**Large six-axis robot arm for body shops**

**Who and why**
- Car and appliance plants need one floor-standing arm for spot-welding, press tending and carrying panels.
- It works three shifts behind a fence, often with presses on all sides.

**Performance**
- Payload 75 kg, with its centre of mass up to 200 mm in front of the tool flange and 200 mm off its axis.
- Reach 3 m.
- It must face every direction round its base, with no dead sector.
- Base, shoulder and elbow axes: at least 80 deg/s. Wrist axes: at least 130 deg/s.
- Repeatability 0.5 mm.
- If control of the base axis is lost at full speed, the arm must still stop within 10 degrees of the end of its travel.

**Size and handling**
- Mass without cabinet: at most 1,800 kg.
- Base within 800 x 800 mm, held by M20 floor anchors.
- A forklift with tines up to 160 x 60 mm must be able to carry it.

**Interfaces**
- Tool flange to ISO 9409-1-125-6-M10.
- 200 V servo supply from a separate cabinet, which is another project.
- Customers add their own hoses, cables and a connector, and need places to fix them.

**Environment**
- Halls at 0 to 40 °C, with weld spatter, oil mist and dust.

**Business**
- 300 a year.
- A mid-priced workhorse: cost matters, but a stopped line costs the customer more.

**Our shop**
- We are a machine builder with our own foundry and machining.
- The boring head reaches 100 mm diameter. Grinding of hardened gear flanks goes outside.

---

**Loads that the work sets**

The payload weighs 75 × 9.81 = 736 N. With the flange 200 mm from the wrist centre, its lever at the wrist is √(0.4² + 0.2²) = 0.45 m. That makes 329 N m on J4 and J5, plus some 30 for the head. J6 sees 736 × 0.2 = 147 N m. At full stretch, arm and load ask about 6.4 kN m of the shoulder, an estimate from the link masses.

**Design decisions**

1. **A parallelogram drives the forearm.**
   - The plain alternative puts J3's motor and reducer at the elbow. These 80 kg add 80 × 9.81 × 0.89 = 0.7 kN m at the shoulder, and J2 carries everything. Even with springs giving 3.2 kN m, 3.9 remain, above the 3.14 kN m rating of the reducer that suits this size.
   - So J3 sits on the shoulder axis too. It turns a 530 mm crank, and a link moves the elbow housing's tail. J3 now reacts on the turret and J2 is relieved. The price is that J2 and J3 reach their ends only in certain combinations.
   - At J3's end of travel the link's lever shrinks to 530 × cos 70° = 181 mm. Peak torque then loads it with 7.84/0.181 = 43 kN, or 27 MPa on about 1,600 mm² of ductile iron.

2. **Lengths.** The shoulder stands 175 mm forward and 950 up. The lower arm is 925 long, and the wrist lies 1,870 ahead of the elbow on a line 230 above it. Leaning 75°, this puts the wrist centre 2,953 mm from J1 and the flange at 3,153.

3. **Springs balance the arm.**
   - A counterweight giving 3.2 kN m at 0.7 m radius would weigh about 470 kg and break the mass limit.
   - Two cans, each with nested springs in two stacks, pull between elbow and turret. At 75° each gives about 6.7 kN on a 237 mm lever: 2 × 6.7 × 0.237 = 3.2 kN m.
   - Smaller iron weights on the crank help J3.

4. **The arm stands on both shoulder cheeks.** J1's peak of 7.84 kN m swings the arm sideways. One reducer alone would take nearly all of that as tilt, and it allows about 7. A stub on the arm therefore runs in a roller bearing in the crank's hub, 221 mm from the J2 reducer's bearing. The tilt falls to an estimated 5.6 kN m.

5. **J1 turns round its cables, and its stop moves.**
   - The reducer is hollow, with a tube of 90 mm bore through it. The motor stands 140 mm aside and drives through an 18:94 gear pair.
   - A fixed stop would cost at least the dog's own 40 mm width at 367 mm radius, about 6° of the turn. Instead the dog carries a slider 36 mm either way, which gives the full 360°.
   - Just past either end a safety switch opens. Then a 25 x 2.5 mm steel tube folds up: about 60 kN × 47 mm = 2.8 kJ, against 2.5 kJ in the stretched arm. Both are estimates.

6. **Tapered bearings hold the forearm; J4's reducer only turns it.** Bending reaches an estimated 5.9 kN m in a fast move. Two tapered roller bearings, 170 and 130 mm in bore, take it. The forearm's section in the front one is 170/136 mm, so the stress is 5.9 kN m/285 cm³ = 21 MPa. Sand-cast A356-T6 endures about 60 MPa, so the notch at the bearing's shoulder may raise the stress 2.8-fold at most; the corner radius has to be set by that before release.

7. **J5's and J6's motors ride in the wrist.** The alternative is concentric shafts from the elbow. A 40 mm tube shaft 1.5 m long whirls near 2,800 rpm, inside the motor's range, so it would need bearings along the forearm. Two motors of 17.5 kg together are simpler. J5 drives through four narrow gears in oil, and J6 drives its reducer directly.

8. **Iron below the elbow, mostly aluminium beyond.** Each kilogram at the wrist costs 9.81 × 2.78 = 27 N m at the shoulder. The base is grey iron; turret, lower arm, crank and link are ductile iron. Elbow housing, forearm, extension and wrist body are A356-T6. The compact head stays ductile iron.

**Drives: need against rating**

Ratings are motor torque × ratio × 0.8, capped by the reducer.

| Axis | Steady need, N m | Rated, N m | Speed, deg/s |
|---|---|---|---|
| J1 | friction only | 3,136 | 90 |
| J2 | about 1,100 (estimate) | 3,136 | 90 |
| J3 | about 2,550 (estimate) | 3,136 | 90 |
| J4 | 360 | 445 | 190 |
| J5 | 360 | 494 | 145 |
| J6 | 147 | 207 | 210 |

**Bought parts**

Servo motors with brakes and absolute encoders, cycloidal reducers, bearings, seals, connectors and screws. J1 to J3 share one motor type.

**Cables**

- Each motor has a power lead and an encoder lead. They enter at the base and pass the J1 tube. Those of J4 to J6 go on through the hollow lower arm, and those of J5 and J6 through a tube of 38 mm bore in J4.
- Lined clamps hold them between joints, so that only known lengths twist.
- A loop behind the shoulder pays out as the arm leans.
- J6's leads plug in under the left wrist cover, so the head can be changed without drawing cable through the forearm.

**How the pieces are made**

- *Large bodies:* sand-cast, since 300 a year doesn't pay for metal dies. They get draft, 3 mm of stock on machined faces, and feet or screw holes to hold them on the mill. Bores over 100 mm are finish-milled to a gauge.
- *Gears:* turned, hobbed and case-hardened in 16MnCr5, with flanks ground outside.
- *Pins, cable tubes, tool flange:* turned from C45, the link pins from 42CrMo4, with running seats ground.
- *Cover plates, brackets, connector box:* laser-cut, folded or welded where needed.
- *Fork pockets:* sawn box section, welded to plate.
- *Flat gaskets:* cut on steel-rule dies.
- *Encoder caps:* moulded in PA6-GF30; three of one size and one of another per robot make 900 and 300 a year.
- *Balancer springs:* coiled, ends ground, shot-peened.

**Assembly and service**

1. Fit tube, clamps, connector box and J1 reducer to the base, then table, dog and stop.
2. Lower the turret on; fit the J1 motor.
3. Hang the arm on the J2 reducer. Bring the crank in, bolt the stub through its hub, and fit the J3 reducer.
4. Fit the elbow with forearm bearings and J4 reducer, then the link. Shims set the tapered bearings.
5. Bolt on extension and the bench-built wrist.
6. Pin on the balancers, whose lids are screwed in against the springs and then welded shut.
7. Lay cables, fill with grease, and set the axes to zero with a gauge fixture on two seats of the base.

The reducers have grease inlets and outlets, except J5's, which shares the oil of its gears. Slider, crush tubes and stop springs are renewed after a crash.

**Check against the brief**

- *Payload 75 kg with its offsets:* steady torques are within every rating; J2 and J3 rest on estimated masses and are to be tested.
- *Reach 3 m:* met at the flange, 3,153 mm. At the wrist centre, to which data sheets mostly measure, it is 47 mm short. The buyer has yet to say which counts; if it is that one, the extension must grow by 50 mm and the torques be worked out anew.
- *No dead sector:* met, 360°.
- *Speeds:* met, 90 deg/s at the main axes and at least 145 at the wrist.
- *Repeatability 0.5 mm:* to be tested.
- *Emergency stop of J1:* missed if the motor drives on, otherwise to be tested. The overrun is (6 + 47)/367 = 8°, but the energy margin is only about a tenth. A motor that still drove at its peak would add up to 7.84 × 0.128 = 1.0 kJ, so the switch must cut it off in time. Lost control can mean just that, so before release the crush tubes need a thicker wall that takes 4.2 kJ unaided, a fifth more than 2.5 + 1.0, at about 4.2/0.047 = 89 kN. Crushed samples must prove it, and dog, dowels, slider, housing and shoulder reducers must be checked for that force. By decision 4's share it tilts the arm with 5.6 × 89 × 0.367/7.84 = 23 kN m, where a reducer allows about 7 and even the present tubes' 60 kN brings 16, so the arm needs stronger bearings there.
- *Mass:* met on the estimate of 1,600 kg.
- *Base:* met, 720 x 726 mm including the battery case.
- *Anchors, tool flange and 200 V supply:* met in size, with eight holes for M20, six M10 on a 125 mm circle, and 200 V motors. The anchors' pull in an emergency stop is still to be worked out.
- *Forklift:* met for size; each pocket is 188 x 78 mm inside. A lift with the full mass is to be tested.
- *Customer's fixings:* met, with tapped pads on turret, elbow and forearm, and a blanked opening.
- *0 to 40 °C and dirt:* missed at the forearm's 230 and 180 mm bearing cups, otherwise to be tested. The larger loses its 0.08 mm grip after about 35 K of warming, and the sealed wrist sheds motor heat only through its castings. A hall at 40 °C leaves just 15 of those 35 K, so before release both cups need a tighter press fit, worked out from the housing's measured heat and for the loosest pair: the tolerances of bore and cup can leave 0.08 − 0.046 − 0.030 = 0.004 mm even when cold. The smaller keeps 0.08 − 0.040 − 0.025 = 0.015 mm, and 20 K take 0.036.
- *Three shifts:* life isn't shown. That of reducers, bearings and springs must be calculated for the buyer's duty cycle, and the cables' twist tested.
- *Price:* not costed; this must be done before release.

The J5 reducer's M8 screws have 16 mm of thread in aluminium and are tightened to 35 N m. Friction then holds about 2.6 kN per screw, against 1.7 at peak torque. With 11 mm of thread they would bear only some 25 N m, and so hold 1.9 kN. That is too near, for should they slip and work loose, the head swings down with its load. Their holes go right through the wall, and threadlocker keeps the oil in.

None of the changes needed before release is in the model yet: it still has the crush tubes with 2.5 mm wall, the cups with 0.08 mm grip, the shoulder bearings of decision 4 and a sharp corner at the notch of decision 6.

design.py (build123d, millimetres) builds the pieces and their assembly, and ends with product, the parts list, where each made piece names the folder of its shop programs. Its other words: bodies: what moves as one, the first standing still; joins: how the copies of a body hold; joints: a tree, each at 0 in the pose drawn; stops: copies that meet at the end of a range; loops: pins that close a linkage; couples: gears, screws, belts and cables; followers: pushed along until they touch; springs: their two ends; cables: drawn only; order: each copy with the way it comes from, and how far; show: about six seconds of the product at work; stands: false if it is held, hung or bolted down; mounted: what a wall, door or bench holds; pushed: stays until it is moved on; yearly: how many are made in a year; spec: the ratings, loads, sizes and flows of such a product; drives: what moves each axis; tools: tool points with their payload. Part 1 of 5:

FILE: design.py
"""Six-axis parallel-link robot of 3 m reach and 75 kg payload, folded for transport."""

import math
from bisect import bisect
from functools import cache
from itertools import accumulate
from typing import NamedTuple

from build123d import *


XP, XN, YP, YN, ZP, ZN = (1, 0, 0), (-1, 0, 0), (0, 1, 0), (0, -1, 0), (0, 0, 1), (0, 0, -1)
UP, DOWN = (Align.CENTER, Align.CENTER, Align.MIN), (Align.CENTER, Align.CENTER, Align.MAX)
SIDES = (-1, 1)  # right, left

# ---------------------------------------------------------------- axes and pose
SHOULDER_X, SHOULDER_Z = 175, 950
ARM_LENGTH, CRANK_LENGTH, FOREARM_RISE, FLANGE_X = 925, 530, 230, 200
FOREARM_END, EXTENSION_LENGTH, NECK_LENGTH = 760, 600, 510
WRIST_X = FOREARM_END + EXTENSION_LENGTH + NECK_LENGTH
SWING, LEAN, DIP, ROLL, TILT = 12, 18, 9, 21, 49  # J1 to the left, J2 back, J3 down, J4, J5 down

# ---------------------------------------------------------------- shop sizes
STOCK, DRAFT, LEAD, SLIP, PRESS, BEARING_FIT = 3, 1.2, 1, 0.04, 0.06, 0.02
# Pilots and bearing seats are H7. Those over 100 are too wide for the boring head: they get a finish pass, which is set to a gauge by the cutter's offset
WARM_FIT = 0.08  # of large cups in aluminium, which must stay tight when it is warm
DOWEL_D, DOWEL_HALF = 10, 10  # the dowels that clock the joints: spring pins, which give where two holes are not quite in line
PITCH = {4: 0.7, 5: 0.8, 6: 1, 8: 1.25, 10: 1.5, 12: 1.75, 16: 2, 20: 2.5, 24: 3}
FINE = {8: 1, 10: 1, 16: 1.5}  # of DIN 71412 nipples and DIN 906 plugs
CLEAR = {4: 4.5, 5: 5.5, 6: 6.6, 8: 9, 10: 11, 12: 13.5, 16: 17.5, 20: 22}
CAP_HEAD = {4: (7, 3), 5: (8.5, 4), 6: (10, 5), 8: (13, 6), 10: (16, 8), 12: (18, 10), 16: (24, 14), 20: (30, 17)}  # ISO 4762: head, key
SINK = {4: 8, 5: 10, 6: 11, 8: 15, 10: 18, 12: 20, 16: 26, 20: 33}  # DIN 974 counterbores
KEY = {19: (6, 2.5), 24: (8, 3), 35: (10, 3)}  # DIN 6885: width, height over the shaft
CLAMP_TAB, CLAMP_BAND = 3, 2.5


class Reducer(NamedTuple):
    """A bought cycloidal reducer, measured from its output face."""
    case: float
    case_span: tuple
    flange: float
    flange_span: tuple
    case_bolts: tuple  # circle, count, thread
    carrier: float
    length: float
    hollow: float
    out_bolts: tuple  # circle, count, thread, first angle
    head_seat: float
    ratio: float
    pin: float  # the angle of the dowel on that circle
    drain: tuple = ()  # radius and angle of the way by which old grease leaves through the carrier

    def screws(self, face, z=0):
        circle, count, _, start = self.out_bolts
        return [point(face, at) for at in ring((0, 0, z), ZP, circle, count, start)]

    def dowel(self, face):
        return [point(face, (*polar(self.out_bolts[0] / 2, self.pin), 0))]

    def outlet(self, face):
        return [point(face, (*polar(*self.drain), 0))]


class Motor(NamedTuple):
    """A bought servo motor, measured from its flange face."""
    square: float
    flange: float
    length: float
    pilot: float
    bolts: tuple  # circle, thread
    shaft: float
    shaft_length: float
    collar: float
    sockets: tuple  # for power and for the pulse coder: of two sizes, so that they can't be mixed up
    socket_at: float


class Gear(NamedTuple):
    module: float
    teeth: int
    width: float
    backlash: float = 0.12

    @property
    def radius(self):
        return self.module * self.teeth / 2

    @property
    def tip(self):
        return self.radius + self.module


class ORing(NamedTuple):
    bore: float
    cord: float

    @property
    def gap(self):
        """What it is squeezed to."""
        return 0.8 * self.cord

    @property
    def groove(self):
        return 1.4 * self.cord


# ---------------------------------------------------------------- drives and their seals
J1_UNIT = Reducer(370, (25, 150), 440, (75, 120), (410, 18, 12), 310, 152, 138, (250, 9, 16, 0), 134, 35.61, 180, (140, 60))
J2_UNIT = Reducer(284, (36, 105), 325, (68, 93), (304, 16, 12), 245, 108, 58, (195, 12, 16, 0), 88, 185, 105, (76, -45))
J4_UNIT = Reducer(182, (15, 90), 222, (48, 70), (204, 8, 8), 150, 95, 66, (108, 8, 10, 0), 82, 32.54, 22.5)
J5_UNIT = Reducer(188, (14, 60), 222, (40, 54), (206, 8, 8), 150, 62, 26, (118, 8, 10, 22.5), 50, 57, 0)
J6_UNIT = Reducer(160, (6, 58), 190, (23, 45), (175, 8, 8), 130, 59, 34, (104, 6, 10, -15), 0, 81, -45)
MAIN_MOTOR = Motor(174, 18, 305, 114.3, (200, 12), 35, 55, 0, (26, 22), 275)
ELBOW_MOTOR = Motor(130, 14, 305, 110, (145, 8), 24, 41.5, 25, (14, 10), 270)
WRIST_MOTOR = Motor(130, 14, 232, 110, (145, 8), 24, 38.5, 24, (14, 10), 180)
HEAD_MOTOR = Motor(100, 12, 222, 80, (115, 6), 19, 35, 0, (14, 10), 200)
J1_PINION, J1_WHEEL = Gear(2.5, 18, 28), Gear(2.5, 94, 24)
J4_PINION, J4_WHEEL = Gear(2, 26, 17), Gear(2, 74, 16)
J5_PINION, J5_SMALL_IDLER, J5_IDLER, J5_WHEEL = (Gear(2, teeth, 15) for teeth in (24, 52, 78, 52))
CASE_RINGS = {J1_UNIT: (ORing(363, 4), 135), J2_UNIT: (ORing(277, 4), 99), J4_UNIT: (ORing(177, 3), 34), J5_UNIT: (ORing(183, 3), 30), J6_UNIT: (ORing(155, 3), 50.5)}  # on the pilots, from the output face
CARRIER_RINGS = {J1_UNIT: ORing(139, 3), J4_UNIT: ORing(67, 2)}  # in the output faces of the hollow ones
# Where the output screws pass through a carrier, their holes are wet: these rings, in grooves of its face, shut them off from the outside. Those of J4 lead only to the forearm's bearings
FACE_RINGS = {J1_UNIT: [ORing(299, 2)], J2_UNIT: [ORing(129, 2), ORing(222, 3)], J5_UNIT: [ORing(137, 2)]}
TABLE_RING, GEAR_CASE_RING, WRIST_MOTOR_RING, HEAD_MOTOR_RING = ORing(371, 3), ORing(227, 2), ORing(105, 2), ORing(75, 2)
PORT_RING, PORT_D = ORing(10, 2), 8  # round a carrier's drain, and its bore
MOTOR_SPIGOT = 4
PILOT_DEPTH = MOTOR_SPIGOT + WRIST_MOTOR_RING.gap
CAP_HEIGHT, CAP_WALL = 46, 3


# ---------------------------------------------------------------- places
def polar(r, angle):
    return r * math.cos(math.radians(angle)), r * math.sin(math.radians(angle))


def along(at, way, by):
    return tuple(a + w * by for a, w in zip(at, way))


def on(at, way):
    """The place at a point whose z points along way."""
    z, x = Vector(way).normalized(), Vector(YP if way[0] else XP)
    return Plane(at, x_dir=x - z * x.dot(z), z_dir=z).location


def point(frame, at=(0, 0, 0)):
    return [round(v, 3) for v in (frame * Pos(at)).position]


def heading(frame, way):
    return [round(v, 6) for v in ((frame * Pos(way)).position - frame.position).normalized()]


def spread(centre, way, offsets):
    """Points on the face through centre that looks along way."""
    u, v = (axis for axis, w in zip((XP, YP, ZP), way) if not w)
    return [along(along(centre, u, a), v, b) for a, b in offsets]


def ring(centre, way, circle, count, start=0):
    return spread(centre, way, [polar(circle / 2, start + 360 * k / count) for k in range(count)])


def corners(centre, way, a, b):
    return spread(centre, way, [(i * a, j * b) for i in SIDES for j in SIDES])


def both(half):
    """A closed outline from its half on one side of the first axis."""
    return [*half, *((u, -v, *r) for u, v, *r in reversed(half) if v)]


def across(side):
    """Corners on one side of the second axis, and then their mirror images."""
    return [*side, *((-u, *rest) for u, *rest in reversed(side))]


def oblong(u0, u1, v0, v1, r):
    return [(u0, v0, r), (u1, v0, r), (u1, v1, r), (u0, v1, r)]


# ---------------------------------------------------------------- machined features
class Seat(NamedTuple):
    """A bore or round spot face. at: the middle of its floor; cored: what is open before; boss: what stays standing."""
    at: tuple
    way: tuple
    d: float
    depth: float
    cored: float = 0
    boss: float = 0
    lead: float = 0


class BackFace(Seat):
    """A round face that is cut from behind."""


class Land(NamedTuple):
    """A flat that is faced off over size."""
    at: tuple
    way: tuple
    size: tuple
    depth: float = STOCK + 1
    corner: float = 0


class Holes(NamedTuple):
    """Drilled holes. at: their mouths; sink, recess: a counterbore's depth and diameter; run: how deep a port is drilled; coned: the counterbore ends in the drill's point."""
    at: list
    way: tuple
    d: float
    depth: float
    kind: str = "plain"
    through: bool = False
    sink: float = 0
    recess: float = 0
    fine: bool = False
    run: float = 0
    coned: bool = False

    @property
    def pitch(self):
        return (FINE if self.fine else PITCH)[self.d]

    @property
    def core(self):
        return self.d - self.pitch if self.fine else core_size(self.d)

    def seats(self):
        return [on(along(p, self.way, -self.sink), self.way) for p in self.at]


def tapped(at, way, thread, depth, through=False):
    return Holes(at, way, thread, depth, "tap", through)


def passing(at, way, thread, depth, sink=0):
    return Holes(at, way, CLEAR[thread], depth, "plain", True, sink, SINK[thread])


def reamed(at, way, d, depth, through=False):
    return Holes(at, way, d, depth, "ream", through)


def spot_faced(at, way, d, depth):
    return Holes(at, way, d, depth, "spot")


def dowelled(at, way, pressed=True):
    """The hole into which a dowel is pressed, or the deeper one that slips over it."""
    return reamed(at, way, DOWEL_D, DOWEL_HALF + (0 if pressed else 1))


def port(at, way, thread, depth, run=0):
    """The hole of a grease nipple or a screw plug: tapped right through, or to depth and drilled on."""
    return Holes(at, way, thread, depth, "tap", not run, fine=True, run=run)


def drain(unit, face, below, rim, thread):
    """The way from a carrier's drain, through the piece that it is screwed to and out to a plug in the rim."""
    r, angle = unit.drain
    mouth, outward = point(face, (*polar(rim, angle), -below)), heading(face, (*polar(1, angle), 0))
    return Holes(unit.outlet(face), tuple(heading(face, ZP)), PORT_D, below), port([mouth], tuple(outward), thread, 14, rim - r + PORT_D / 2 + 2)


class Clamp(NamedTuple):
    """A DIN 3016 clamp for a bundle of cables, d across. at: the mouth of its screw's hole; side: where its loop lies."""
    d: float
    thread: int
    at: tuple
    way: tuple
    side: tuple

    @property
    def place(self):
        return Plane(self.at, x_dir=self.side, z_dir=self.way).location

    @property
    def loop(self):
        return self.d / 2 + 1.6 * self.thread, 0, self.d / 2 + CLAMP_TAB

    @property
    def hole(self):
        return tapped([self.at], self.way, self.thread, 2 * self.thread)


def drill_point(d):
    return d / 2 / math.tan(math.radians(59))


def core_size(thread):
    return round(thread - PITCH[thread] + 0.001, 1) if thread != 12 else 10.2


def machine(features):
    """Cuts the features from the part that is being built."""
    for f in features:
        if isinstance(f, Seat):
            r, b = f.d / 2, f.boss / 2
            mouth = [(r, f.depth - f.lead), (r + f.lead, f.depth)] if f.lead else [(r, f.depth)]
            cutter = spun([(b, 0), (r, 0), *mouth, (b, f.depth)])
            with Locations(on(f.at, f.way)):
                add(cutter, mode=Mode.SUBTRACT)
        elif isinstance(f, Land):
            u, v = (side / 2 for side in f.size)
            extrude(on(f.at, f.way) * figure(oblong(-u, u, -v, v, f.corner)), f.depth, dir=f.way, mode=Mode.SUBTRACT)
        else:
            r, steps = f.d / 2, [(0, 0)]
            if f.sink:
                steps += [(f.recess / 2, 0), (f.recess / 2, -f.sink)]
            steps += [(r, -f.sink - (drill_point(f.recess - f.d) if f.coned else 0)), (r, -f.depth)]
            if f.kind == "tap" and not f.through:
                steps += [(f.core / 2, -f.depth), (f.core / 2, -(f.run or f.depth + 2 * f.pitch))]
            cutter = spun([*steps, (0, steps[-1][1] - (drill_point(f.core) if f.run else 0))])
            with Locations(*(on(p, f.way) for p in f.at)):
                add(cutter, mode=Mode.SUBTRACT)


# ---------------------------------------------------------------- shapes
def counterclockwise(points):
    return list(points) if sum(a[0] * b[1] - a[1] * b[0] for a, b in zip(points, [*points[1:], points[0]])) > 0 else list(points)[::-1]


def figure(points):
    """A face through corners (u, v) or (u, v, radius)."""
    points = counterclockwise(points)
    spots, arcs = [Vector(p[0], p[1]) for p in points], []
    for k, p in enumerate(spots):
        a, b = (spots[k - 1] - p).normalized(), (spots[(k + 1) % len(spots)] - p).normalized()
        r, half = points[k][2] if len(points[k]) > 2 else 0, math.radians(a.get_angle(b)) / 2
        arcs.append((p + a * (r / math.tan(half)), p + (a + b).normalized() * (r / math.sin(half) - r), p + b * (r / math.tan(half))) if r else (p, None, p))
    edges = []
    for (first, mid, last), (following, _, _) in zip(arcs, arcs[1:] + arcs[:1]):
        if mid is not None:
            edges.append(Edge.make_three_point_arc(first, mid, last))
        if (following - last).length > 1e-6:
            edges.append(Edge.make_line(last, following))
    return Face(Wire(edges))


def inset(points, by):
    """The same outline, drawn further in."""
    points, out = counterclockwise(points), []
    for k, p in enumerate(points):
        here = Vector(p[0], p[1])
        a, b = (here - Vector(points[k - 1][:2])).normalized(), (Vector(points[(k + 1) % len(points)][:2]) - here).normalized()
        moved = here + Vector(-a.Y - b.Y, a.X + b.X) * (by / (1 + a.dot(b)))
        out.append((moved.X, moved.Y, max(p[2] - math.copysign(by, a.cross(b).Z), 3) if len(p) > 2 else 0))
    return out


def spun(profile, at=(0, 0, 0), way=ZP):
    """A body of revolution from (radius, height) corners."""
    with BuildPart() as body:
        revolve(Plane.XZ * figure(profile), Axis.Z)
    return on(at, way) * body.part


def prism(outline, z0, z1, edge=0, draft=DRAFT):
    """An outline drawn at z0 and pulled to z1, with draft and a rounded far edge."""
    with BuildPart() as body:
        extrude(figure(outline), abs(z1 - z0), taper=draft)
        if edge:
            fillet(body.faces().sort_by(Axis.Z)[-1].edges(), edge)
    return Pos(0, 0, z0) * (body.part if z1 > z0 else body.part.mirror(Plane.XY))


def web(outline, y0, y1, edge=0, draft=DRAFT):
    """The same for an outline in x and z, pulled along y."""
    return Rot(90, 0, 0) * prism(outline, -y0, -y1, edge, draft)


def post(outline, x0, x1, edge=0, draft=DRAFT):
    """The same for an outline in y and z, pulled along x."""
    return on((0, 0, 0), XP) * prism(outline, x0, x1, edge, draft)


def boss(at, way, d, height, edge=0):
    """A round boss with draft, d across at its top."""
    return spun([(0, 0), (d / 2 + height * math.tan(math.radians(DRAFT)), 0), (d / 2, height, edge), (0, height)], at, way)


def rod(at, way, d, length):
    return Solid.make_cylinder(d / 2, length, Plane(at, z_dir=way))


def block(x0, x1, y0, y1, z0, z1):
    return Solid.make_box(x1 - x0, y1 - y0, z1 - z0, Plane((x0, y0, z0)))


def section(x, y0, y1, z0, z1, n, mid):
    """A smooth outline across x, widest at the parting mid. n: 2 an ellipse, 6 nearly square; (above, below)."""
    y, half, edges = (y0 + y1) / 2, (y1 - y0) / 2, []
    for high, power in zip((z1 - mid, z0 - mid), n):
        lean = math.tan(math.radians(1.6)) * abs(high)
        turns = [k * math.pi / 400 for k in range(401)]
        rise = [abs(math.sin(t)) ** (2 / power) if 0 < k < 400 else 0 for k, t in enumerate(turns)]
        fine = [Vector(x, y + (half - lean * r) * math.copysign(abs(math.cos(t)) ** (2 / power), math.cos(t)), mid + high * r) for t, r in zip(turns, rise)]
        run = [0, *accumulate((b - a).length for a, b in zip(fine, fine[1:]))]
        spots = [(bisect(run, s := run[-1] * k / 24) - 1, s) for k in range(1, 24)]
        points = [fine[0], *(fine[i] + (fine[i + 1] - fine[i]) * ((s - run[i]) / (run[i + 1] - run[i])) for i, s in spots), fine[-1]]
        ways = [Vector(0, -lean, way * high).normalized() * (run[-1] / 24) for way in (1, -1)]
        edges.append(Edge.make_spline(points, ways, parameters=list(range(25)), scale=False))
    return Wire(edges)


def even(rows, count):
    """Rows at even steps, on curves that pass through the given ones and never overshoot them."""
    steps = [b[0] - a[0] for a, b in zip(rows, rows[1:])]
    rates = [[(v - u) / h for u, v in zip(a, b)] for a, b, h in zip(rows, rows[1:], steps)]
    slopes = [rates[0], *([2 * p * q / (p + q) if p * q > 0 else 0 for p, q in zip(a, b)] for a, b in zip(rates, rates[1:])), rates[-1]]
    out = []
    for i in range(count):
        s, k = i * sum(steps) / (count - 1), 0
        while k < len(steps) - 1 and s > steps[k]:
            s, k = s - steps[k], k + 1
        t, h = s / steps[k], steps[k]
        out.append([(1 + 2 * t) * (1 - t) ** 2 * a + t * (1 - t) ** 2 * h * p + t * t * (3 - 2 * t) * b + t * t * (t - 1) * h * q for a, b, p, q in zip(rows[k], rows[k + 1], slopes[k], slopes[k + 1])])
    return out


def flowing(rows, plane, mid, wall=0, count=16):
    """A smooth body through rows (place, across from, to, along the pull from, to, n above, n below), or the room inside its wall."""
    return Solid.make_loft([plane * section(x, a + wall, b - wall, c + wall, d - wall, (n, m), mid) for x, a, b, c, d, n, m in even(rows, count)])


def squircle(x, size, r):
    """A square with round corners across x, in eight edges."""
    return on((x, 0, 0), XP) * figure(oblong(-size / 2, size / 2, -size / 2, size / 2, r))


def toothed(gear):
    """The outline of an involute spur gear of 20 degrees, a tooth on its x axis."""
    base, root, alpha = gear.radius * math.cos(math.radians(20)), gear.radius - 1.25 * gear.module, math.radians(20)

    def half(r):
        a = math.acos(min(base / r, 1))
        return math.degrees((math.pi * gear.module / 2 - gear.backlash) / (2 * gear.radius) + math.tan(alpha) - alpha - math.tan(a) + a)

    radii = [root + (gear.tip - root) * f for f in (0, 0.25, 0.5, 0.75, 1)]
    edges, step = [], 360 / gear.teeth
    for k in range(gear.teeth):
        rising, falling = ([polar(r, k * step + s * half(r)) for r in radii] for s in SIDES)
        edges += [Edge.make_spline([Vector(p) for p in rising]), Edge.make_line(rising[-1], falling[-1]), Edge.make_spline([Vector(p) for p in falling[::-1]]), Edge.make_line(falling[0], polar(root, (k + 1) * step - half(root)))]
    return Face(Wire(edges))


def cut_teeth(gear, z0):
    """Cuts the tooth gaps from the blank that is being built."""
    gaps = Face(Wire.make_circle(gear.tip + 1)) - toothed(gear)
    extrude(Pos(0, 0, z0) * gaps, gear.width, dir=ZP, mode=Mode.SUBTRACT)


def keyway(d, z0, z1):
    """The DIN 6885 keyway of a hub on a shaft of d."""
    return block(0, d / 2 + KEY[d][1] + 0.3, -KEY[d][0] / 2, KEY[d][0] / 2, z0, z1)


def key(d, z0, z1):
    return block(0, d / 2 + KEY[d][1], -KEY[d][0] / 2 + 0.01, KEY[d][0] / 2 - 0.01, z0, z1)


def turned(profile, features=()):
    """A piece that is turned from its profile, then drilled."""
    with BuildPart() as piece:
        revolve(Plane.XZ * figure(profile), Axis.Z)
        machine(features)
    return piece.part


class Blank(NamedTuple):
    """A flat piece: its outline or diameter, thickness, round holes (u, v, d), and the outlines of its windows."""
    outline: list | float
    thickness: float
    holes: list = ()
    windows: list = ()


def flat(blank, features=()):
    with BuildPart() as piece:
        with BuildSketch():
            add(figure(blank.outline)) if isinstance(blank.outline, list) else Circle(blank.outline / 2)
            for window in blank.windows:
                add(figure(window), mode=Mode.SUBTRACT)
            for u, v, d in blank.holes:
                with Locations((u, v)):
                    Circle(d / 2, mode=Mode.SUBTRACT)
        extrude(amount=blank.thickness)
        machine(features)
    return piece.part


def blend(body, shape, radius, mode=Mode.ADD):
    """Adds a shape to the body that is being built, or cuts it away, and fillets the seam."""
    add(shape, mode=mode)
    fillet(body.edges(Select.NEW), radius)


def cast_and_machined(outer, room, features):
    with BuildPart() as piece:
        add(outer)
        if room:
            add(room, mode=Mode.SUBTRACT)
        machine(features)
    return piece.part


# ================================================================ base
FOOT_HEIGHT, DECK_Z, COLLAR_Z, DRUM_D, WELL_D = 28, 185, 228, 540, 464
J1_SEAT_Z, J1_RIM_Z, BASE_FLOOR_Z, DECK_WALL = 75, 82, 46, 24
FOOT_PLAN = both([(292, -298, 45), (150, -298, 25), (110, -278, 60), (-270, -268, 30), (-300, -335, 25), (-428, -335, 30)])
BASE_FRONT, BASE_REAR, BASE_HALF, RIB_Y = 272, -412, 252, 174
ANCHORS = [(x, s * y, FOOT_HEIGHT) for x, y in ((258, 262), (258, 212), (-402, 308), (-324, 308)) for s in SIDES]  # M20 anchor bolts
EYE_Z = 32
EYE_HOLES = tapped([(x, s * y, EYE_Z) for x, y in ((200, 256), (-363, 293)) for s in SIDES], ZP, 20, EYE_Z, True)  # each ring has room to turn as it is screwed in
BOX_AT, BOX_SIZE, BOX_SHEET = (-182, -266, 108), (236, 136, 47), 2
BOX_SCREWS = (103, 53)
BOX_LAND = (BOX_SIZE[0] + 8, BOX_SIZE[1] + 8)  # milled flat for the box's gasket
EARTH_AT = (72, 32)  # behind the box, where the land is masked from the paint
EARTH_HOLE = tapped(spread(BOX_AT, YN, [EARTH_AT]), YN, 6, 15)
DRUM_SPOT = Rot(-DRAFT, 0, 0) * on((0, -270, 150), YN)  # for the user's own earth strap
DRUM_HOLE = tapped([point(DRUM_SPOT)], tuple(heading(DRUM_SPOT, ZP)), 8, 16)
BASE_CLAMP = Clamp(44, 8, (-276, -120, DECK_Z - DECK_WALL), ZN, XN)
# The harness passes under the floor in three strands. Each is clamped at the foot of the tube, so that only the length above twists, and a plate shuts them in from below.
STRAND_D, STRAND_BEND, STRAND_HELD = 26, 42, 95
STRANDS = [Pos(x, y, BASE_FLOOR_Z - CLAMP_TAB - STRAND_D / 2) * Rot(0, 0, turn) for x, y, turn in ((0, -16, 30), (24, 0, 0), (0, 16, -30))]  # each runs along x, and rises at the origin
FOOT_CLAMPS = [Clamp(STRAND_D, 8, point(at, (-STRAND_HELD, s * (STRAND_D / 2 + 1.6 * 8), STRAND_D / 2 + CLAMP_TAB)), ZN, heading(at, (0, -s, 0))) for at, s in zip(STRANDS, (-1, 1, 1))]
ROOM_REAR, ROOM_HALF, FLOOR_LEDGE, FLOOR_RECESS = BASE_REAR + 26, BASE_HALF - 26, 16, 9.5
FLOOR_PLAN = both([(ROOM_HALF + FLOOR_LEDGE, -ROOM_HALF - FLOOR_LEDGE, ROOM_HALF + FLOOR_LEDGE - 2), (ROOM_REAR - FLOOR_LEDGE, -ROOM_HALF - FLOOR_LEDGE, 24)])
FLOOR_EDGE = ROOM_HALF + FLOOR_LEDGE / 2
FLOOR_SCREWS = [(x, s * y) for x, y in (polar(FLOOR_EDGE, 25), polar(FLOOR_EDGE, 75), (-130, FLOOR_EDGE), (-320, FLOOR_EDGE), (ROOM_REAR - FLOOR_LEDGE / 2, 90)) for s in SIDES]
FLOOR_HOLES = tapped(spread((0, 0, FLOOR_RECESS), ZN, FLOOR_SCREWS), ZN, 6, 13)
STOP_X, STOP_Z, STOP_TOP, STOP_HALF = -367, 187, 260, 160
LEAD_HOLE = Holes([(-360, -182, DECK_Z)], ZP, 12, DECK_WALL, through=True)  # for the switch's lead
STOP_HOLES = tapped([(-384, s * (STOP_HALF - 16), STOP_Z) for s in SIDES], ZP, 16, 28)
STOP_DOWEL, DOWEL_GRIP, DOWEL_PLAY = (12, 32), 0.03, 0.3  # hardened, pressed into holes that are reamed under size, and free in those of the other piece; they take the blow, and the screws only hold the housing down
STOP_DOWELS = reamed([(-352, y, z) for _, y, z in STOP_HOLES.at], ZP, STOP_DOWEL[0] - DOWEL_GRIP, STOP_DOWEL[1] / 2)
MASTER_X, MASTER_Z = 260, 183  # the seats of the fixture whose dial gauges set all six axes to zero
J1_REDUCER = Pos(0, 0, J1_SEAT_Z)
J1_DRAIN = drain(J1_UNIT, J1_REDUCER, 14.5, 269, 16)
J1_TUBE_D, J1_TUBE_BORE, J1_TUBE_FIT, J1_TUBE_TOP = 105, 90, 100, 304
TUBE_BOSS_D, TUBE_BOSS_Z = 128, 150  # it rises inside the carrier, and holds the tube against the side load of the centre gear
J1_RIM = Seat((0, 0, J1_RIM_Z), ZP, J1_UNIT.carrier + 40, STOCK + 1, cored=J1_UNIT.carrier - 2 * STOCK, boss=TUBE_BOSS_D + 2 * STOCK)
J1_PILOT = Seat((0, 0, J1_SEAT_Z), ZP, J1_UNIT.carrier, J1_RIM_Z - J1_SEAT_Z, boss=J1_RIM.boss, lead=LEAD)
BASE_CUTS = [
    Land((-68, 0, 0), ZN, (730, 680)),
    J1_RIM,
    J1_PILOT,
    Seat((0, 0, TUBE_BOSS_Z), ZP, TUBE_BOSS_D + 10, STOCK + 1, cored=J1_TUBE_BORE),
    Seat((0, 0, BASE_FLOOR_Z - 1), ZP, J1_TUBE_FIT, TUBE_BOSS_Z - BASE_FLOOR_Z + 1, cored=J1_TUBE_BORE, lead=LEAD),
    tapped(J1_UNIT.screws(J1_REDUCER), ZP, 16, J1_SEAT_Z - BASE_FLOOR_Z, True),
    dowelled(J1_UNIT.dowel(J1_REDUCER), ZP),
    *J1_DRAIN,
    passing(ANCHORS, ZP, 20, FOOT_HEIGHT),
    spot_faced([along(at, ZP, STOCK) for at in EYE_HOLES.at], ZP, 46, STOCK),
    EYE_HOLES,
    Land((-357, 0, STOP_Z), ZP, (90, 2 * STOP_HALF + 10)),
    STOP_HOLES,
    STOP_DOWELS,
    LEAD_HOLE,
    *(Seat((MASTER_X, s * RIB_Y, MASTER_Z), ZP, 46, STOCK + 1) for s in SIDES),
    tapped([(MASTER_X + 11, s * RIB_Y, MASTER_Z) for s in SIDES], ZP, 12, 22),
    reamed([(MASTER_X - 11, s * RIB_Y, MASTER_Z) for s in SIDES], ZP, 10, 14),
    Land(BOX_AT, YN, (BOX_LAND[0] + 1, BOX_LAND[1] + 1)),
    tapped(corners(BOX_AT, YN, *BOX_SCREWS), YN, 6, 15),
    EARTH_HOLE,
    DRUM_HOLE,
    FLOOR_HOLES,
]


@cache
def base_outer():
    (x, y, z), (a, b) = BOX_AT, (side / 2 for side in BOX_LAND)
    with BuildPart() as body:
        add(prism(FOOT_PLAN, -STOCK, FOOT_HEIGHT, 5))
        add(boss((0, 0, 0), ZP, DRUM_D - 10, COLLAR_Z, 5))
        blend(body, prism(oblong(BASE_REAR, 0, -BASE_HALF, BASE_HALF, 24), 0, DECK_Z, 8), 6)
        add(prism(oblong(100, BASE_FRONT + 2, -RIB_Y, RIB_Y, 12), 0, DECK_Z, 6))
        for s in SIDES:
            add(prism(oblong(170, BASE_FRONT + 16, s * RIB_Y - 16, s * RIB_Y + 16, 9), 0, DECK_Z + 2, 4))
        add(block(x - a, x + a, y + 2, -220, 20, z + b))
        add(block(x - a, x + a, y - STOCK, y + 2, z - b, z + b))
        add([boss((u, v, FOOT_HEIGHT), ZP, 44, EYE_Z + STOCK - FOOT_HEIGHT) for u, v, _ in EYE_HOLES.at])
        add(prism(oblong(-400, -314, 2 - STOP_HALF, STOP_HALF - 2, 8), DECK_Z - 2, STOP_Z + STOCK))
    return body.part


@cache
def base_room():
    """The well of the J1 reducer, the cable room under it with the recess for its plate, and the windows."""
    wall, rim = WELL_D / 2 + 28, J1_UNIT.carrier / 2 - STOCK
    tube_boss = [(J1_TUBE_BORE / 2, TUBE_BOSS_Z + STOCK), (TUBE_BOSS_D / 2 - 1.5, TUBE_BOSS_Z + STOCK), (TUBE_BOSS_D / 2, J1_SEAT_Z + STOCK, 2)]
    well_wall = spun([(0, BASE_FLOOR_Z), (wall, BASE_FLOOR_Z, 14), (wall, COLLAR_Z), (0, COLLAR_Z)])
    with BuildPart() as body:
        add(prism(oblong(ROOM_REAR, -40, -ROOM_HALF, ROOM_HALF, 20), -40, DECK_Z - DECK_WALL, 10))
        add(well_wall, mode=Mode.SUBTRACT)
        add(spun([(0, -40), (ROOM_HALF, -40), (ROOM_HALF, FOOT_HEIGHT, 3), (WELL_D / 2 + 8, FOOT_HEIGHT, 4), (WELL_D / 2 + 8, BASE_FLOOR_Z), (0, BASE_FLOOR_Z)]))
        add(prism(FLOOR_PLAN, -40, FLOOR_RECESS, draft=0))
        add(spun([(0, 0), (J1_TUBE_BORE / 2, 0), *tube_boss, (rim, J1_SEAT_Z + STOCK), (rim, J1_RIM_Z + STOCK), (rim + 14, J1_RIM_Z + STOCK), (rim + 20, J1_SEAT_Z - 5), (WELL_D / 2, J1_SEAT_Z - 5, 12), (WELL_D / 2, COLLAR_Z + 50), (0, COLLAR_Z + 50)]))
        add(Rot(0, 0, J1_UNIT.drain[1]) * block(rim + 10, WELL_D / 2 + 10, -18, 18, J1_SEAT_Z - 10, J1_SEAT_Z + 4), mode=Mode.SUBTRACT)
        add([rod(at, ZN, 36, 48) for at in STOP_HOLES.at], mode=Mode.SUBTRACT)
        add(web(oblong(BOX_AT[0] - 92, BOX_AT[0] + 24, BOX_AT[2] - 52, BOX_AT[2] + 46, 12), -215, -320, draft=0))
        add(post(oblong(-20, 20, 78, 114, 4), BASE_FRONT - 14, BASE_FRONT + 40, draft=0))
    return body.part


def make_base():
    return cast_and_machined(base_outer(), base_room(), [*BASE_CUTS, *(clamp.hole for clamp in (BASE_CLAMP, *FOOT_CLAMPS))])


FLOOR_PLATE = Blank(inset(FLOOR_PLAN, 2), 2, [(x, y, CLEAR[6]) for x, y in FLOOR_SCREWS])


def make_floor_plate():
    return flat(FLOOR_PLATE)


J1_TUBE = [(J1_TUBE_BORE / 2, BASE_FLOOR_Z + 2), (J1_TUBE_FIT / 2 - 1, BASE_FLOOR_Z + 2), (J1_TUBE_FIT / 2 + PRESS / 2, BASE_FLOOR_Z + 4), (J1_TUBE_FIT / 2 + PRESS / 2, TUBE_BOSS_Z), (J1_TUBE_D / 2, TUBE_BOSS_Z), (J1_TUBE_D / 2, J1_TUBE_TOP - 3), (J1_TUBE_D / 2 - 1, J1_TUBE_TOP), (J1_TUBE_BORE / 2, J1_TUBE_TOP)]


def make_j1_cable_tube():
    return turned(J1_TUBE)


class Socket(NamedTuple):
    """A bought panel connector."""
    x: float
    cutout: tuple
    flange: tuple
    screws: list

    @property
    def window(self):
        return oblong(self.x - self.cutout[0] / 2, self.x + self.cutout[0] / 2, -self.cutout[1] / 2, self.cutout[1] / 2, 3)

    @property
    def holes(self):
        return tapped([(*at, 0) for at in self.screws], ZN, 4, 7, True)


SOCKETS = [Socket(-55, (71, 82), (82, 124), [(i * 33, j * 55) for i in SIDES for j in SIDES]), Socket(9, (34, 72), (42, 102), [(0, -44), (0, 44)])]  # power, signals
BATTERY_X, BATTERY_CUTOUT, BATTERY_SCREWS = 73, 30, 50
PANEL_SCREWS = [*((socket.x + u, v) for socket in SOCKETS for u, v in socket.screws), *((BATTERY_X, s * BATTERY_SCREWS) for s in SIDES)]


# The box is a channel whose two ends are TIG-welded in, tight all round. Its rim presses a gasket by a fifth, down to the standoffs.
BOX_RIM, STANDOFF_HOLE_D = 2, 12
BOX_INSIDE = across([(BOX_SHEET - BOX_SIZE[1] / 2, BOX_RIM), (BOX_SHEET - BOX_SIZE[1] / 2, BOX_SIZE[2] - BOX_SHEET, BOX_SHEET)])
BOX_END = Blank(BOX_INSIDE, BOX_SHEET)
GASKET_SIDE = [(BOX_SIZE[0] / 2 - 7, 9 - BOX_SCREWS[1], 3), (BOX_SCREWS[0] - 9, 9 - BOX_SCREWS[1], 6), (BOX_SCREWS[0] - 9, 7 - BOX_SIZE[1] / 2, 3)]
BOX_GASKET = Blank(
    oblong(-BOX_LAND[0] / 2, BOX_LAND[0] / 2, -BOX_LAND[1] / 2, BOX_LAND[1] / 2, 4), 2.5, [(u, v, STANDOFF_HOLE_D) for u, v, _ in corners((0, 0, 0), ZP, *BOX_SCREWS)],
    [both(across(GASKET_SIDE))],
)


def make_connector_box():
    """A channel, open toward the base, with the cut-outs for two sockets and the battery case."""
    (w, h, d), t = BOX_SIZE, BOX_SHEET
    with BuildPart() as box:
        extrude(Plane.YZ * figure([*BOX_INSIDE, *across([(h / 2, BOX_RIM), (h / 2, d, 2 * t)])]), w / 2, both=True)
        with BuildSketch(Plane.XY.offset(d)):
            for socket in SOCKETS:
                add(figure(socket.window))
            with Locations((BATTERY_X, 0)):
                Circle(BATTERY_CUTOUT / 2)
            with Locations(*PANEL_SCREWS):
                Circle(CLEAR[4] / 2)
            with GridLocations(2 * BOX_SCREWS[0], 2 * BOX_SCREWS[1], 2, 2):
                Circle(CLEAR[6] / 2)
        extrude(amount=-t, mode=Mode.SUBTRACT)
    return box.part


def make_box_end():
    return flat(BOX_END)


def make_box_gasket():
    return flat(BOX_GASKET)


# ================================================================ J1 table and gears
TABLE_D, TABLE_RIM_Z, TABLE_TOP, TURRET_BOLTS = 600, 235, 262, (500, 16)
TABLE_SEAT_Z = J1_SEAT_Z + J1_UNIT.flange_span[1]
DOG_CIRCLE, DOG_HOLES, DOG_ANGLE, DOG_SHEET, DOG_DOWEL = 575, 24, 45, 20, (12, 55)
TABLE_SCREWS = passing(ring((0, 0, TABLE_TOP), ZP, *J1_UNIT.case_bolts[:2]), ZP, 12, TABLE_TOP - TABLE_SEAT_Z, 17)
DOG_RING = Holes(ring((0, 0, TABLE_TOP), ZP, DOG_CIRCLE, DOG_HOLES), ZP, DOG_DOWEL[0] + DOWEL_PLAY, TABLE_TOP - TABLE_RIM_Z, through=True)
TABLE_DOWEL = [(*polar(TURRET_BOLTS[0] / 2, 101.25), TABLE_TOP)]
TABLE_CUTS = [
    Seat((0, 0, TABLE_SEAT_Z), ZN, WELL_D, STOCK + 1, cored=J1_UNIT.case - 2 * STOCK),
    Seat((0, 0, TABLE_TOP), ZP, TABLE_D + 10, STOCK + 1, cored=J1_UNIT.case - 2 * STOCK),
    Seat((0, 0, TABLE_TOP - TABLE_RING.gap), ZP, J1_UNIT.case + 2 * TABLE_RING.groove, TABLE_RING.gap, cored=J1_UNIT.case - 4 * STOCK),
    Seat((0, 0, TABLE_SEAT_Z - 1), ZP, J1_UNIT.case, TABLE_TOP - TABLE_RING.gap - TABLE_SEAT_Z + 1, cored=J1_UNIT.case - 4 * STOCK, lead=0.5),
    Seat((0, 0, TABLE_SEAT_Z + 2), ZN, J1_UNIT.case, 2, cored=J1_UNIT.case, lead=LEAD),
    TABLE_SCREWS,
    tapped(ring((0, 0, TABLE_TOP), ZP, *TURRET_BOLTS), ZP, 12, TABLE_TOP - TABLE_RIM_Z, True),
    DOG_RING,
    reamed(TABLE_DOWEL, ZP, 10, 20),
]


def table_outer():
    bore, hub = J1_UNIT.case / 2 - STOCK, WELL_D / 2 - 6
    return spun([(bore - 1, TABLE_SEAT_Z - STOCK), (hub - 1, TABLE_SEAT_Z - STOCK), (hub, TABLE_RIM_Z, 4), (TABLE_D / 2, TABLE_RIM_Z), (TABLE_D / 2 - 1, TABLE_TOP + STOCK), (bore - 1, TABLE_TOP + STOCK), (bore - 2.5, TABLE_RIM_Z)])


def make_j1_table():
    return cast_and_machined(table_outer(), None, TABLE_CUTS)


# Two hardened dowels, pressed into the dog, slide into the table's holes and take the blow; the screw between them only holds it up
DOG_REACH, DOG_HALF = 372, 20
DOG_PLAN = both([(DOG_REACH, -DOG_HALF, 4), (306, -DOG_HALF, 20), (290, -100, 4), (258, -92, 4), (278, 0, 270)])
DOG_SCREW = tapped([(DOG_CIRCLE / 2, 0, DOG_SHEET)], ZP, 10, DOG_SHEET, True)
DOG_DOWELS = reamed([(*polar(DOG_CIRCLE / 2, s * 360 / DOG_HOLES), DOG_SHEET) for s in SIDES], ZP, DOG_DOWEL[0] - DOWEL_GRIP, DOG_SHEET, True)


def make_dog():
    return flat(Blank(DOG_PLAN, DOG_SHEET), [DOG_SCREW, DOG_DOWELS])


# The dog runs through the stop's housing and takes the slider along, so that J1 has a full turn between its two stops. Two springs bring the slider back to the middle.
# 4 mm past either end of that turn the slider uncovers the switch, and after 6 a steel tube on its foot meets the housing's end. The tube folds up at about 60 kN over 47 mm,
# and so takes the 2.5 kJ of the stretched arm at full speed
STOP_PLAN = both([(-404, -STOP_HALF, 8), (-272, -STOP_HALF, 6), (-314, -40, 150)])
SLIDER_WAIST, SLIDER_FOOT, SLIDER_HEIGHT, SLIDER_THICK, SLIDER_PLAY = 10, (24, 26), 60, 40, 2
SLIDER_HALF, SLIDER_TRAVEL = DOG_HALF + SLIDER_WAIST + 4, DOG_HALF + SLIDER_WAIST + 6
SLIDER_SIDE = [(SLIDER_FOOT[0], 0), SLIDER_FOOT, (SLIDER_WAIST, SLIDER_FOOT[1], 3), (SLIDER_WAIST, 53, 4), (SLIDER_HALF, 53, 2), (SLIDER_HALF, SLIDER_HEIGHT, 2)]
SLIDER_OUTLINE = across(SLIDER_SIDE)
CRUSH_D, CRUSH_WALL, CRUSH_LENGTH, SPRING_STUB = 25, 2.5, 70, (12, 8)
SPRING_POCKETS = [Holes([(s * SLIDER_FOOT[0], SLIDER_FOOT[1] / 2, SLIDER_THICK / 2)], (s, 0, 0), 18, 16) for s in SIDES]
CHANNEL_HALF, STOP_ROOF = SLIDER_FOOT[0] + CRUSH_LENGTH + SLIDER_TRAVEL, STOP_TOP - STOP_Z - SLIDER_HEIGHT - SLIDER_PLAY
STOP_SPRING_LENGTH = CHANNEL_HALF - SLIDER_FOOT[0] + SPRING_POCKETS[0].depth
SWITCH_AT, SWITCH_NOSE, SWITCH_SCREWS = (STOP_X, 0, STOP_TOP), 23, [(0, -32), (0, 32)]
SWITCH_HOLES = tapped(spread(SWITCH_AT, ZP, SWITCH_SCREWS), ZP, 6, STOP_ROOF, True)
STOP_SCREWS = passing([(x, y, STOP_TOP) for x, y, _ in STOP_HOLES.at], ZP, 16, STOP_TOP - STOP_Z, 17)
STOP_CUTS = [
    *(Land((-338, 0, z), way, (146, 2 * STOP_HALF + 10)) for z, way in ((STOP_Z, ZN), (STOP_TOP, ZP))),
    Holes(STOP_DOWELS.at, ZN, STOP_DOWEL[0] + DOWEL_PLAY, STOP_DOWELS.depth + 1),
    STOP_SCREWS,
    SWITCH_HOLES,
    Holes([SWITCH_AT], ZP, SWITCH_NOSE + 1, STOP_ROOF, through=True),
]


def stop_outer():
    return prism(STOP_PLAN, STOP_Z - STOCK, STOP_TOP + STOCK)


def stop_room():
    """The slider's channel, with a stub for the spring at each end, and the dog's way."""
    half = SLIDER_THICK / 2 + SLIDER_PLAY
    with BuildPart() as body:
        add(rod((0, 0, TABLE_RIM_Z - DOG_SHEET - 4), ZP, 2 * DOG_REACH + 12, DOG_SHEET + 8))
        add(block(-410, -255, -STOP_HALF - 10, STOP_HALF + 10, STOP_Z, STOP_TOP), mode=Mode.INTERSECT)
        add(prism(oblong(STOP_X - half, STOP_X + half, -CHANNEL_HALF, CHANNEL_HALF, 2), STOP_Z - 25, STOP_TOP - STOP_ROOF, draft=0))
        add([boss((STOP_X, s * CHANNEL_HALF, STOP_Z + SLIDER_FOOT[1] / 2), (0, -s, 0), *SPRING_STUB, 2) for s in SIDES], mode=Mode.SUBTRACT)
    return body.part


def make_stop_housing():
    return cast_and_machined(stop_outer(), stop_room(), STOP_CUTS)


def make_stop_slider():
    return flat(Blank(SLIDER_OUTLINE, SLIDER_THICK), SPRING_POCKETS)


def make_crush_tube():
    with BuildPart() as tube:
        Cylinder(CRUSH_D / 2, CRUSH_LENGTH, align=UP)
        Cylinder(CRUSH_D / 2 - CRUSH_WALL, CRUSH_LENGTH, align=UP, mode=Mode.SUBTRACT)
    return tube.part


def make_stop_spring():
    return coil_spring("stop")


J1_WHEEL_Z, J1_WHEEL_BORE, J1_WHEEL_CIRCLE, J1_WHEEL_BEARING = 242, 124, 150, (105, 130, 13)  # 6821, on the cable tube
J4_WHEEL_BORE, J4_WHEEL_CIRCLE, J4_WHEEL_BEARING = 55, 76, (45, 58, 7)  # 6809, on the cable tube


def bearing_seat(gear, bearing):
    """Diameter and span of the seat in the top of a wheel."""
    return bearing[1] - BEARING_FIT, gear.width - bearing[2], gear.width


def gear_blank(gear, bore, bearing=None, edge=0.5):
    top, floor, _ = bearing_seat(gear, bearing) if bearing else (bore, 0, 0)
    step = [(top / 2, floor), (bore / 2, floor)] if bearing else []
    return [(bore / 2 + edge, 0), (gear.tip, 0), (gear.tip, gear.width), (top / 2 + edge, gear.width), (top / 2, gear.width - edge), *step, (bore / 2, edge)]


J1_WHEEL_SCREWS = passing(ring((0, 0, J1_WHEEL.width), ZP, J1_WHEEL_CIRCLE, 6), ZP, 8, J1_WHEEL.width)
J4_WHEEL_SCREWS = passing(ring((0, 0, J4_WHEEL.width), ZP, J4_WHEEL_CIRCLE, 6), ZP, 6, J4_WHEEL.width, 6.5)


def spur_gear(gear, profile, features=(), keyed=None):
    with BuildPart() as piece:
        revolve(Plane.XZ * figure(profile), Axis.Z)
        machine(features)
        if keyed:
            add(keyway(*keyed), mode=Mode.SUBTRACT)
        cut_teeth(gear, 0)
    return piece.part


def make_j1_wheel():
    return spur_gear(J1_WHEEL, gear_blank(J1_WHEEL, J1_WHEEL_BORE, J1_WHEEL_BEARING), [J1_WHEEL_SCREWS])


HUB_D, PINION_NECK, PINION_HUB_Z, PINION_FLOOR, PINION_TOP = 54, 36, 50, 57, 105  # the hub ends 3 short of the motor's spigot
RELIEF_D, RELIEF_TOP = 43, PINION_FLOOR + 6  # the groove in which the keyway runs out
J1_PINION_BLANK = [(4.5, 0), (J1_PINION.tip, 0), (J1_PINION.tip, J1_PINION.width), (PINION_NECK / 2, J1_PINION.width), (PINION_NECK / 2, PINION_HUB_Z - 2), (HUB_D / 2 - 1, PINION_HUB_Z - 2), (HUB_D / 2, PINION_HUB_Z + 1), (HUB_D / 2, PINION_TOP), (MAIN_MOTOR.shaft / 2 + 0.5, PINION_TOP), (MAIN_MOTOR.shaft / 2, PINION_TOP - 0.5), (MAIN_MOTOR.shaft / 2, RELIEF_TOP), (RELIEF_D / 2, RELIEF_TOP), (RELIEF_D / 2, PINION_FLOOR), (4.5, PINION_FLOOR)]
J1_PINION_KEY = (MAIN_MOTOR.shaft, RELIEF_TOP, PINION_TOP)


def make_j1_pinion():
    return spur_gear(J1_PINION, J1_PINION_BLANK, keyed=J1_PINION_KEY)


# ================================================================ turret
FLANGE_D, FLANGE_TOP, COLUMN_D, COLUMN_TOP, TURRET_WALL = 550, 290, 440, 700, 22
CHEEK_IN, CHEEK_OUT, HORN_Z, HORN_OUT = 130, 212, 1187, 235
TURRET_FLOOR, GEAR_ROOF, SPIGOT_Z = 304, 278, 250
J1_MOTOR_AT = (*polar(J1_PINION.radius + J1_WHEEL.radius, J1_MOTOR_ANGLE := 208), 352)
CHEST = [(372, 274, 338), (470, 281, 345), (570, 295, 360), (690, 334, 396), (806, 372, 432)]  # height, x of the corners, x of the crown
CHEEK = [(20, 640), (262, 640), (374, 800), (374, 1040, 150), (290, 1136, 150), (222, 1150, 20), (128, 1150, 20), (60, 1130, 150), (-22, 1030, 150), (-22, 880, 150), (20, 800, 80)]
HORN = [(110, 1122), (240, 1122), (218, 1232, 42), (132, 1232, 42)]
REDUCER_Y, REDUCER_SEAT_Y, MOTOR_Y, MOTOR_FLANGE_D = 92, 160, 231, 334
LUG_Y, LUGS = 216, [(i * x, z) for i in SIDES for x, z in ((172, 86), (128, 143))]

PLATE_AT, PLATE_SIZE, PLATE_Y, PLATE_SCREWS = (178, 693), (124, 138), 220, (50, 57)
PIN_SHANK, PIN_FLOOR_Y, HORN_IN, PAD_IN = 40, HORN_OUT - 62, CHEEK_IN + 22, 186
STUMP_Z, STUMP_SIZE = SHOULDER_Z + 172, (24, 50)  # left of the feet on which the casting is machined
STUMPS = corners((SHOULDER_X, 0, STUMP_Z), ZP, 140, 171)
LEDGE_Z, LEDGE_Y = 888, -90
BUFFER_SEATS = [((396, 0, 798), 20, 28), ((-150, 118, 548), -29, 75), ((1, -114, LEDGE_Z), 0, 34)]  # for J2 forward, J3 up and J2 back: place, slope, length of the boss
BACK_LEDGE = [(-21, LEDGE_Z - 2, 4), (25, LEDGE_Z - 2, 4), (42, LEDGE_Z - 44, 12), (42, LEDGE_Z - 80, 12), (16, LEDGE_Z - 80, 12), (-21, LEDGE_Z - 24, 12)]  # inside the right cheek
LEDGE_NOTCH, LEDGE_ROOM = oblong(-60, 26, -CHEEK_IN - 9, -100, 18), 46  # in that cheek, so that the buffer can be set over its hole and screwed in
OPTION_AT, OPTION_SIZE, OPTION_SCREWS, OPTION_WINDOW = (0, -8), (108, 84), 46, (34, 28)  # the blanked opening for the user's connector, in the left plate
TURRET_SCREWS = passing(ring((0, 0, FLANGE_TOP), ZP, *TURRET_BOLTS), ZP, 12, FLANGE_TOP - TABLE_TOP)


def shoulder(y):
    return SHOULDER_X, y, SHOULDER_Z


def motor_holes(motor, at, way, depth, through=False):
    return tapped(ring(at, way, motor.bolts[0], 4, 45), way, motor.bolts[1], depth, through)


def cheek_cuts(s):
    way, plate = (0, s, 0), (PLATE_AT[0], s * PLATE_Y, PLATE_AT[1])
    return [
        Seat(shoulder(s * REDUCER_SEAT_Y), way, MOTOR_FLANGE_D + 8, LUG_Y + STOCK + 1 - REDUCER_SEAT_Y, cored=J2_UNIT.case - 2 * STOCK),
        Seat(shoulder(s * (CHEEK_IN - 1)), way, J2_UNIT.case, REDUCER_SEAT_Y - CHEEK_IN + 1, cored=J2_UNIT.case - 2 * STOCK, lead=LEAD),
        Land((SHOULDER_X, s * HORN_OUT, HORN_Z - 10), way, (140, 120)),
        Seat((SHOULDER_X, s * PIN_FLOOR_Y, HORN_Z), way, PIN_SHANK, HORN_OUT - PIN_FLOOR_Y, lead=LEAD),
        passing([(SHOULDER_X, s * PIN_FLOOR_Y, HORN_Z)], way, 10, PIN_FLOOR_Y - HORN_IN),  # for the pin's draw screw
        Land(plate, way, (PLATE_SIZE[0] + 14, PLATE_SIZE[1] + 14)),
        *(Land((SHOULDER_X + i * 150, s * LUG_Y, SHOULDER_Z + 114), way, (110, 120)) for i in SIDES),
        tapped(ring(shoulder(s * REDUCER_SEAT_Y), way, *J2_UNIT.case_bolts[:2]), way, 12, REDUCER_SEAT_Y - CHEEK_IN, True),
        tapped(spread(shoulder(s * LUG_Y), way, LUGS), way, 12, 26),
        tapped(corners(plate, way, *PLATE_SCREWS), way, 6, 14),
    ]


def sloped(at, slope, _=0):
    return at, (math.sin(math.radians(slope)), 0, math.cos(math.radians(slope)))


def back_ledge():
    return web(BACK_LEDGE, -CHEEK_IN - 10, LEDGE_Y, draft=0)


def buffer_boss(seat):
    at, way = sloped(*seat)
    return rod(along(at, way, -seat[2]), way, 46, seat[2])


TURRET_EYELETS = [tapped([(-32, s * (COLUMN_D / 2 + 6), z) for z in (600, 664)], (0, s, 0), 10, COLUMN_D / 2 + 6 - PAD_IN, True) for s in SIDES]  # for cable clamps
CHEEK_TOOLING = [Holes(ring(shoulder(s * REDUCER_SEAT_Y), (0, s, 0), 312, 8, 11.25), (0, s, 0), 18, REDUCER_SEAT_Y - CHEEK_IN, through=True) for s in SIDES]  # for the screws that hold it on the mill
FOOT_RELIEFS = [TURRET_SCREWS.at[k] for k in (3, 6, 7, 9, 10, 11, 13)]  # room for the heads of such screws under the flange
RIGHT_CLAMP, LEFT_CLAMP = Clamp(32, 10, along(TURRET_EYELETS[0].at[0], YP, TURRET_EYELETS[0].depth), YP, XN), Clamp(22, 10, TURRET_EYELETS[1].at[0], YP, ZP)
SHOULDER_CLAMP = Clamp(26, 8, (-6, -CHEEK_IN, COLUMN_TOP - TURRET_WALL / 2), YP, XP)
J1_PAD = 86
CHEST_PAD, CHEST_PAD_Z = oblong(310, 338, -30, 30, 6), 811
BRACKET_HOLES = [tapped([(324, s * 17, CHEST_PAD_Z) for s in SIDES], ZP, 6, 12), tapped([(36, -CHEEK_OUT, z) for z in range(746, 819, 24)], YN, 8, 14)]  # for the user's switches and cable brackets
OPTION_HOLES = tapped([(PLATE_AT[0] + s * OPTION_SCREWS, PLATE_Y, PLATE_AT[1] + OPTION_AT[1]) for s in SIDES], YP, 4, 10)
BUFFER_HOLES = [tapped([at], way, 10, 20) for at, way in (sloped(*seat) for seat in BUFFER_SEATS)]
UNDER_CHEST = (-1, 0, 1)  # these screws of the flange are driven from above, through holes in the chest's floor
J1_INLET = port([(J1_MOTOR_AT[0] - J1_PAD, -92, 318)], XN, 8, 10, 78)
TURRET_CUTS = [
    Seat((0, 0, SPIGOT_Z), ZN, J1_UNIT.case + 20, STOCK + 1, cored=J1_UNIT.case - 28),
    Seat((0, 0, TABLE_TOP), ZN, FLANGE_D + 10, TABLE_TOP - SPIGOT_Z + STOCK + 1, boss=J1_UNIT.case - SLIP),
    Seat((0, 0, GEAR_ROOF + 12), ZN, J1_TUBE_D + 20, 12, cored=J1_TUBE_D + 8, lead=LEAD),
    passing(ring((0, 0, TABLE_TOP), ZN, *TURRET_BOLTS), ZN, 12, FLANGE_TOP - TABLE_TOP),
    reamed(TABLE_DOWEL, ZN, 10, FLANGE_TOP - TABLE_TOP, True),
    Land(J1_MOTOR_AT, ZP, (MAIN_MOTOR.square + 4, MAIN_MOTOR.square + 4), corner=20),
    Seat(along(J1_MOTOR_AT, ZN, 7), ZP, MAIN_MOTOR.pilot, 7, cored=60, lead=LEAD),
    Seat(along(J1_MOTOR_AT, ZN, 17), ZP, HUB_D + 18, 10, cored=60, lead=LEAD),
    motor_holes(MAIN_MOTOR, J1_MOTOR_AT, ZP, 24),
    *(Land(at, ZP, (STUMP_SIZE[0] + 6, STUMP_SIZE[1] + 6)) for at in STUMPS),
    *TURRET_EYELETS,
    *CHEEK_TOOLING,
    SHOULDER_CLAMP.hole,
    J1_INLET,
    *cheek_cuts(-1),
    *cheek_cuts(1),
    *BUFFER_HOLES,
    *BRACKET_HOLES,
    OPTION_HOLES,
]


def chest(wall=0):
    """The bulging front of the turret, or the room in it."""
    half, rows = CHEEK_OUT - wall, even([(z, a - wall, b - wall) for z, a, b in CHEST], 9)
    return Solid.make_loft([Pos(0, 0, z) * figure(both([(50 - 2 * wall, -half), (a, -half, 18), (b, 0, 420)])).outer_wire() for z, a, b in rows])


def rear_cutaway():
    """What is cut from the back of the column: a slope on the right, the motor's bay, and a deck on the left."""
    x, y, z = J1_MOTOR_AT
    with BuildPart() as body:
        add(web([(-18, 490), (-18, 760), (-300, 760), (-300, z + STOCK), (-152, z + STOCK)], -300, 30, draft=0))
        add(block(-300, x + 100, y - 92, 30, z + STOCK, 760))
        add(web([(0, 592), (0, 760), (-300, 760), (-300, 404.5)], 30, 300, draft=0))
    return body.part


@cache
def turret_outer():
    x, y, z = J1_MOTOR_AT
    with BuildPart() as body:
        add(chest())
        add(block(0, 200, -300, 300, 300, 462), mode=Mode.SUBTRACT)
        for s in SIDES:
            blend(body, prism(oblong(240, 400, s * 206 - 36, s * 206 + 36, 14), 300, 440, 10, 0), 4, Mode.SUBTRACT)
        blend(body, web([(372, 806), (450, 778), (450, 830), (372, 830)], -300, 300, draft=0), 4, Mode.SUBTRACT)
        blend(body, spun([(0, SPIGOT_Z - STOCK), (J1_UNIT.case / 2 + STOCK, SPIGOT_Z - STOCK), (J1_UNIT.case / 2 + STOCK, TABLE_TOP - STOCK), (FLANGE_D / 2, TABLE_TOP - STOCK), (FLANGE_D / 2, FLANGE_TOP, 5), (COLUMN_D / 2, FLANGE_TOP, 12), (COLUMN_D / 2, COLUMN_TOP, 25), (0, COLUMN_TOP)]), 12)
        blend(body, prism(oblong(x - J1_PAD, x + J1_PAD, y - J1_PAD, y + J1_PAD, 20), FLANGE_TOP - 5, z + STOCK, draft=0), 6)
        add(rear_cutaway(), mode=Mode.SUBTRACT)
        for s in SIDES:
            add(web(CHEEK, s * CHEEK_IN, s * CHEEK_OUT, 10))
            blend(body, web(HORN, s * HORN_IN, s * (HORN_OUT + STOCK), 5), 4)
            for i in SIDES:
                lug = [(SHOULDER_X + i * u, SHOULDER_Z + v, 14) for u, v in ((150, 62), (199, 76), (132, 171), (98, 138))]
                add(web(lug, s * (CHEEK_IN + 40), s * (LUG_Y + STOCK)))
            (u, v), (w, h) = PLATE_AT, PLATE_SIZE
            blend(body, web(oblong(u - w / 2 - 3, u + w / 2 + 3, v - h / 2 - 3, v + h / 2 + 3, 12), s * (CHEEK_OUT - 12), s * (PLATE_Y + STOCK)), 5)
            add(web(oblong(-46, 28, 505, 682, 8), s * PAD_IN, s * (COLUMN_D / 2 + 6), 4))
        for u, v, w in STUMPS:
            a, b = STUMP_SIZE[0] / 2, math.copysign(STUMP_SIZE[1] / 2, v)
            add(web(oblong(u - a, u + a, w - 45, w + STOCK, 0), v - b, v + b))
        add(back_ledge())
        add(web(oblong(-60, -20, 382, 422, 3), -200, -COLUMN_D / 2 - 3, 1))
        add(prism(CHEST_PAD, CHEST[-1][0] - 2, CHEST_PAD_Z, 2, 0))
        add([buffer_boss(seat) for seat in BUFFER_SEATS])
    return body.part
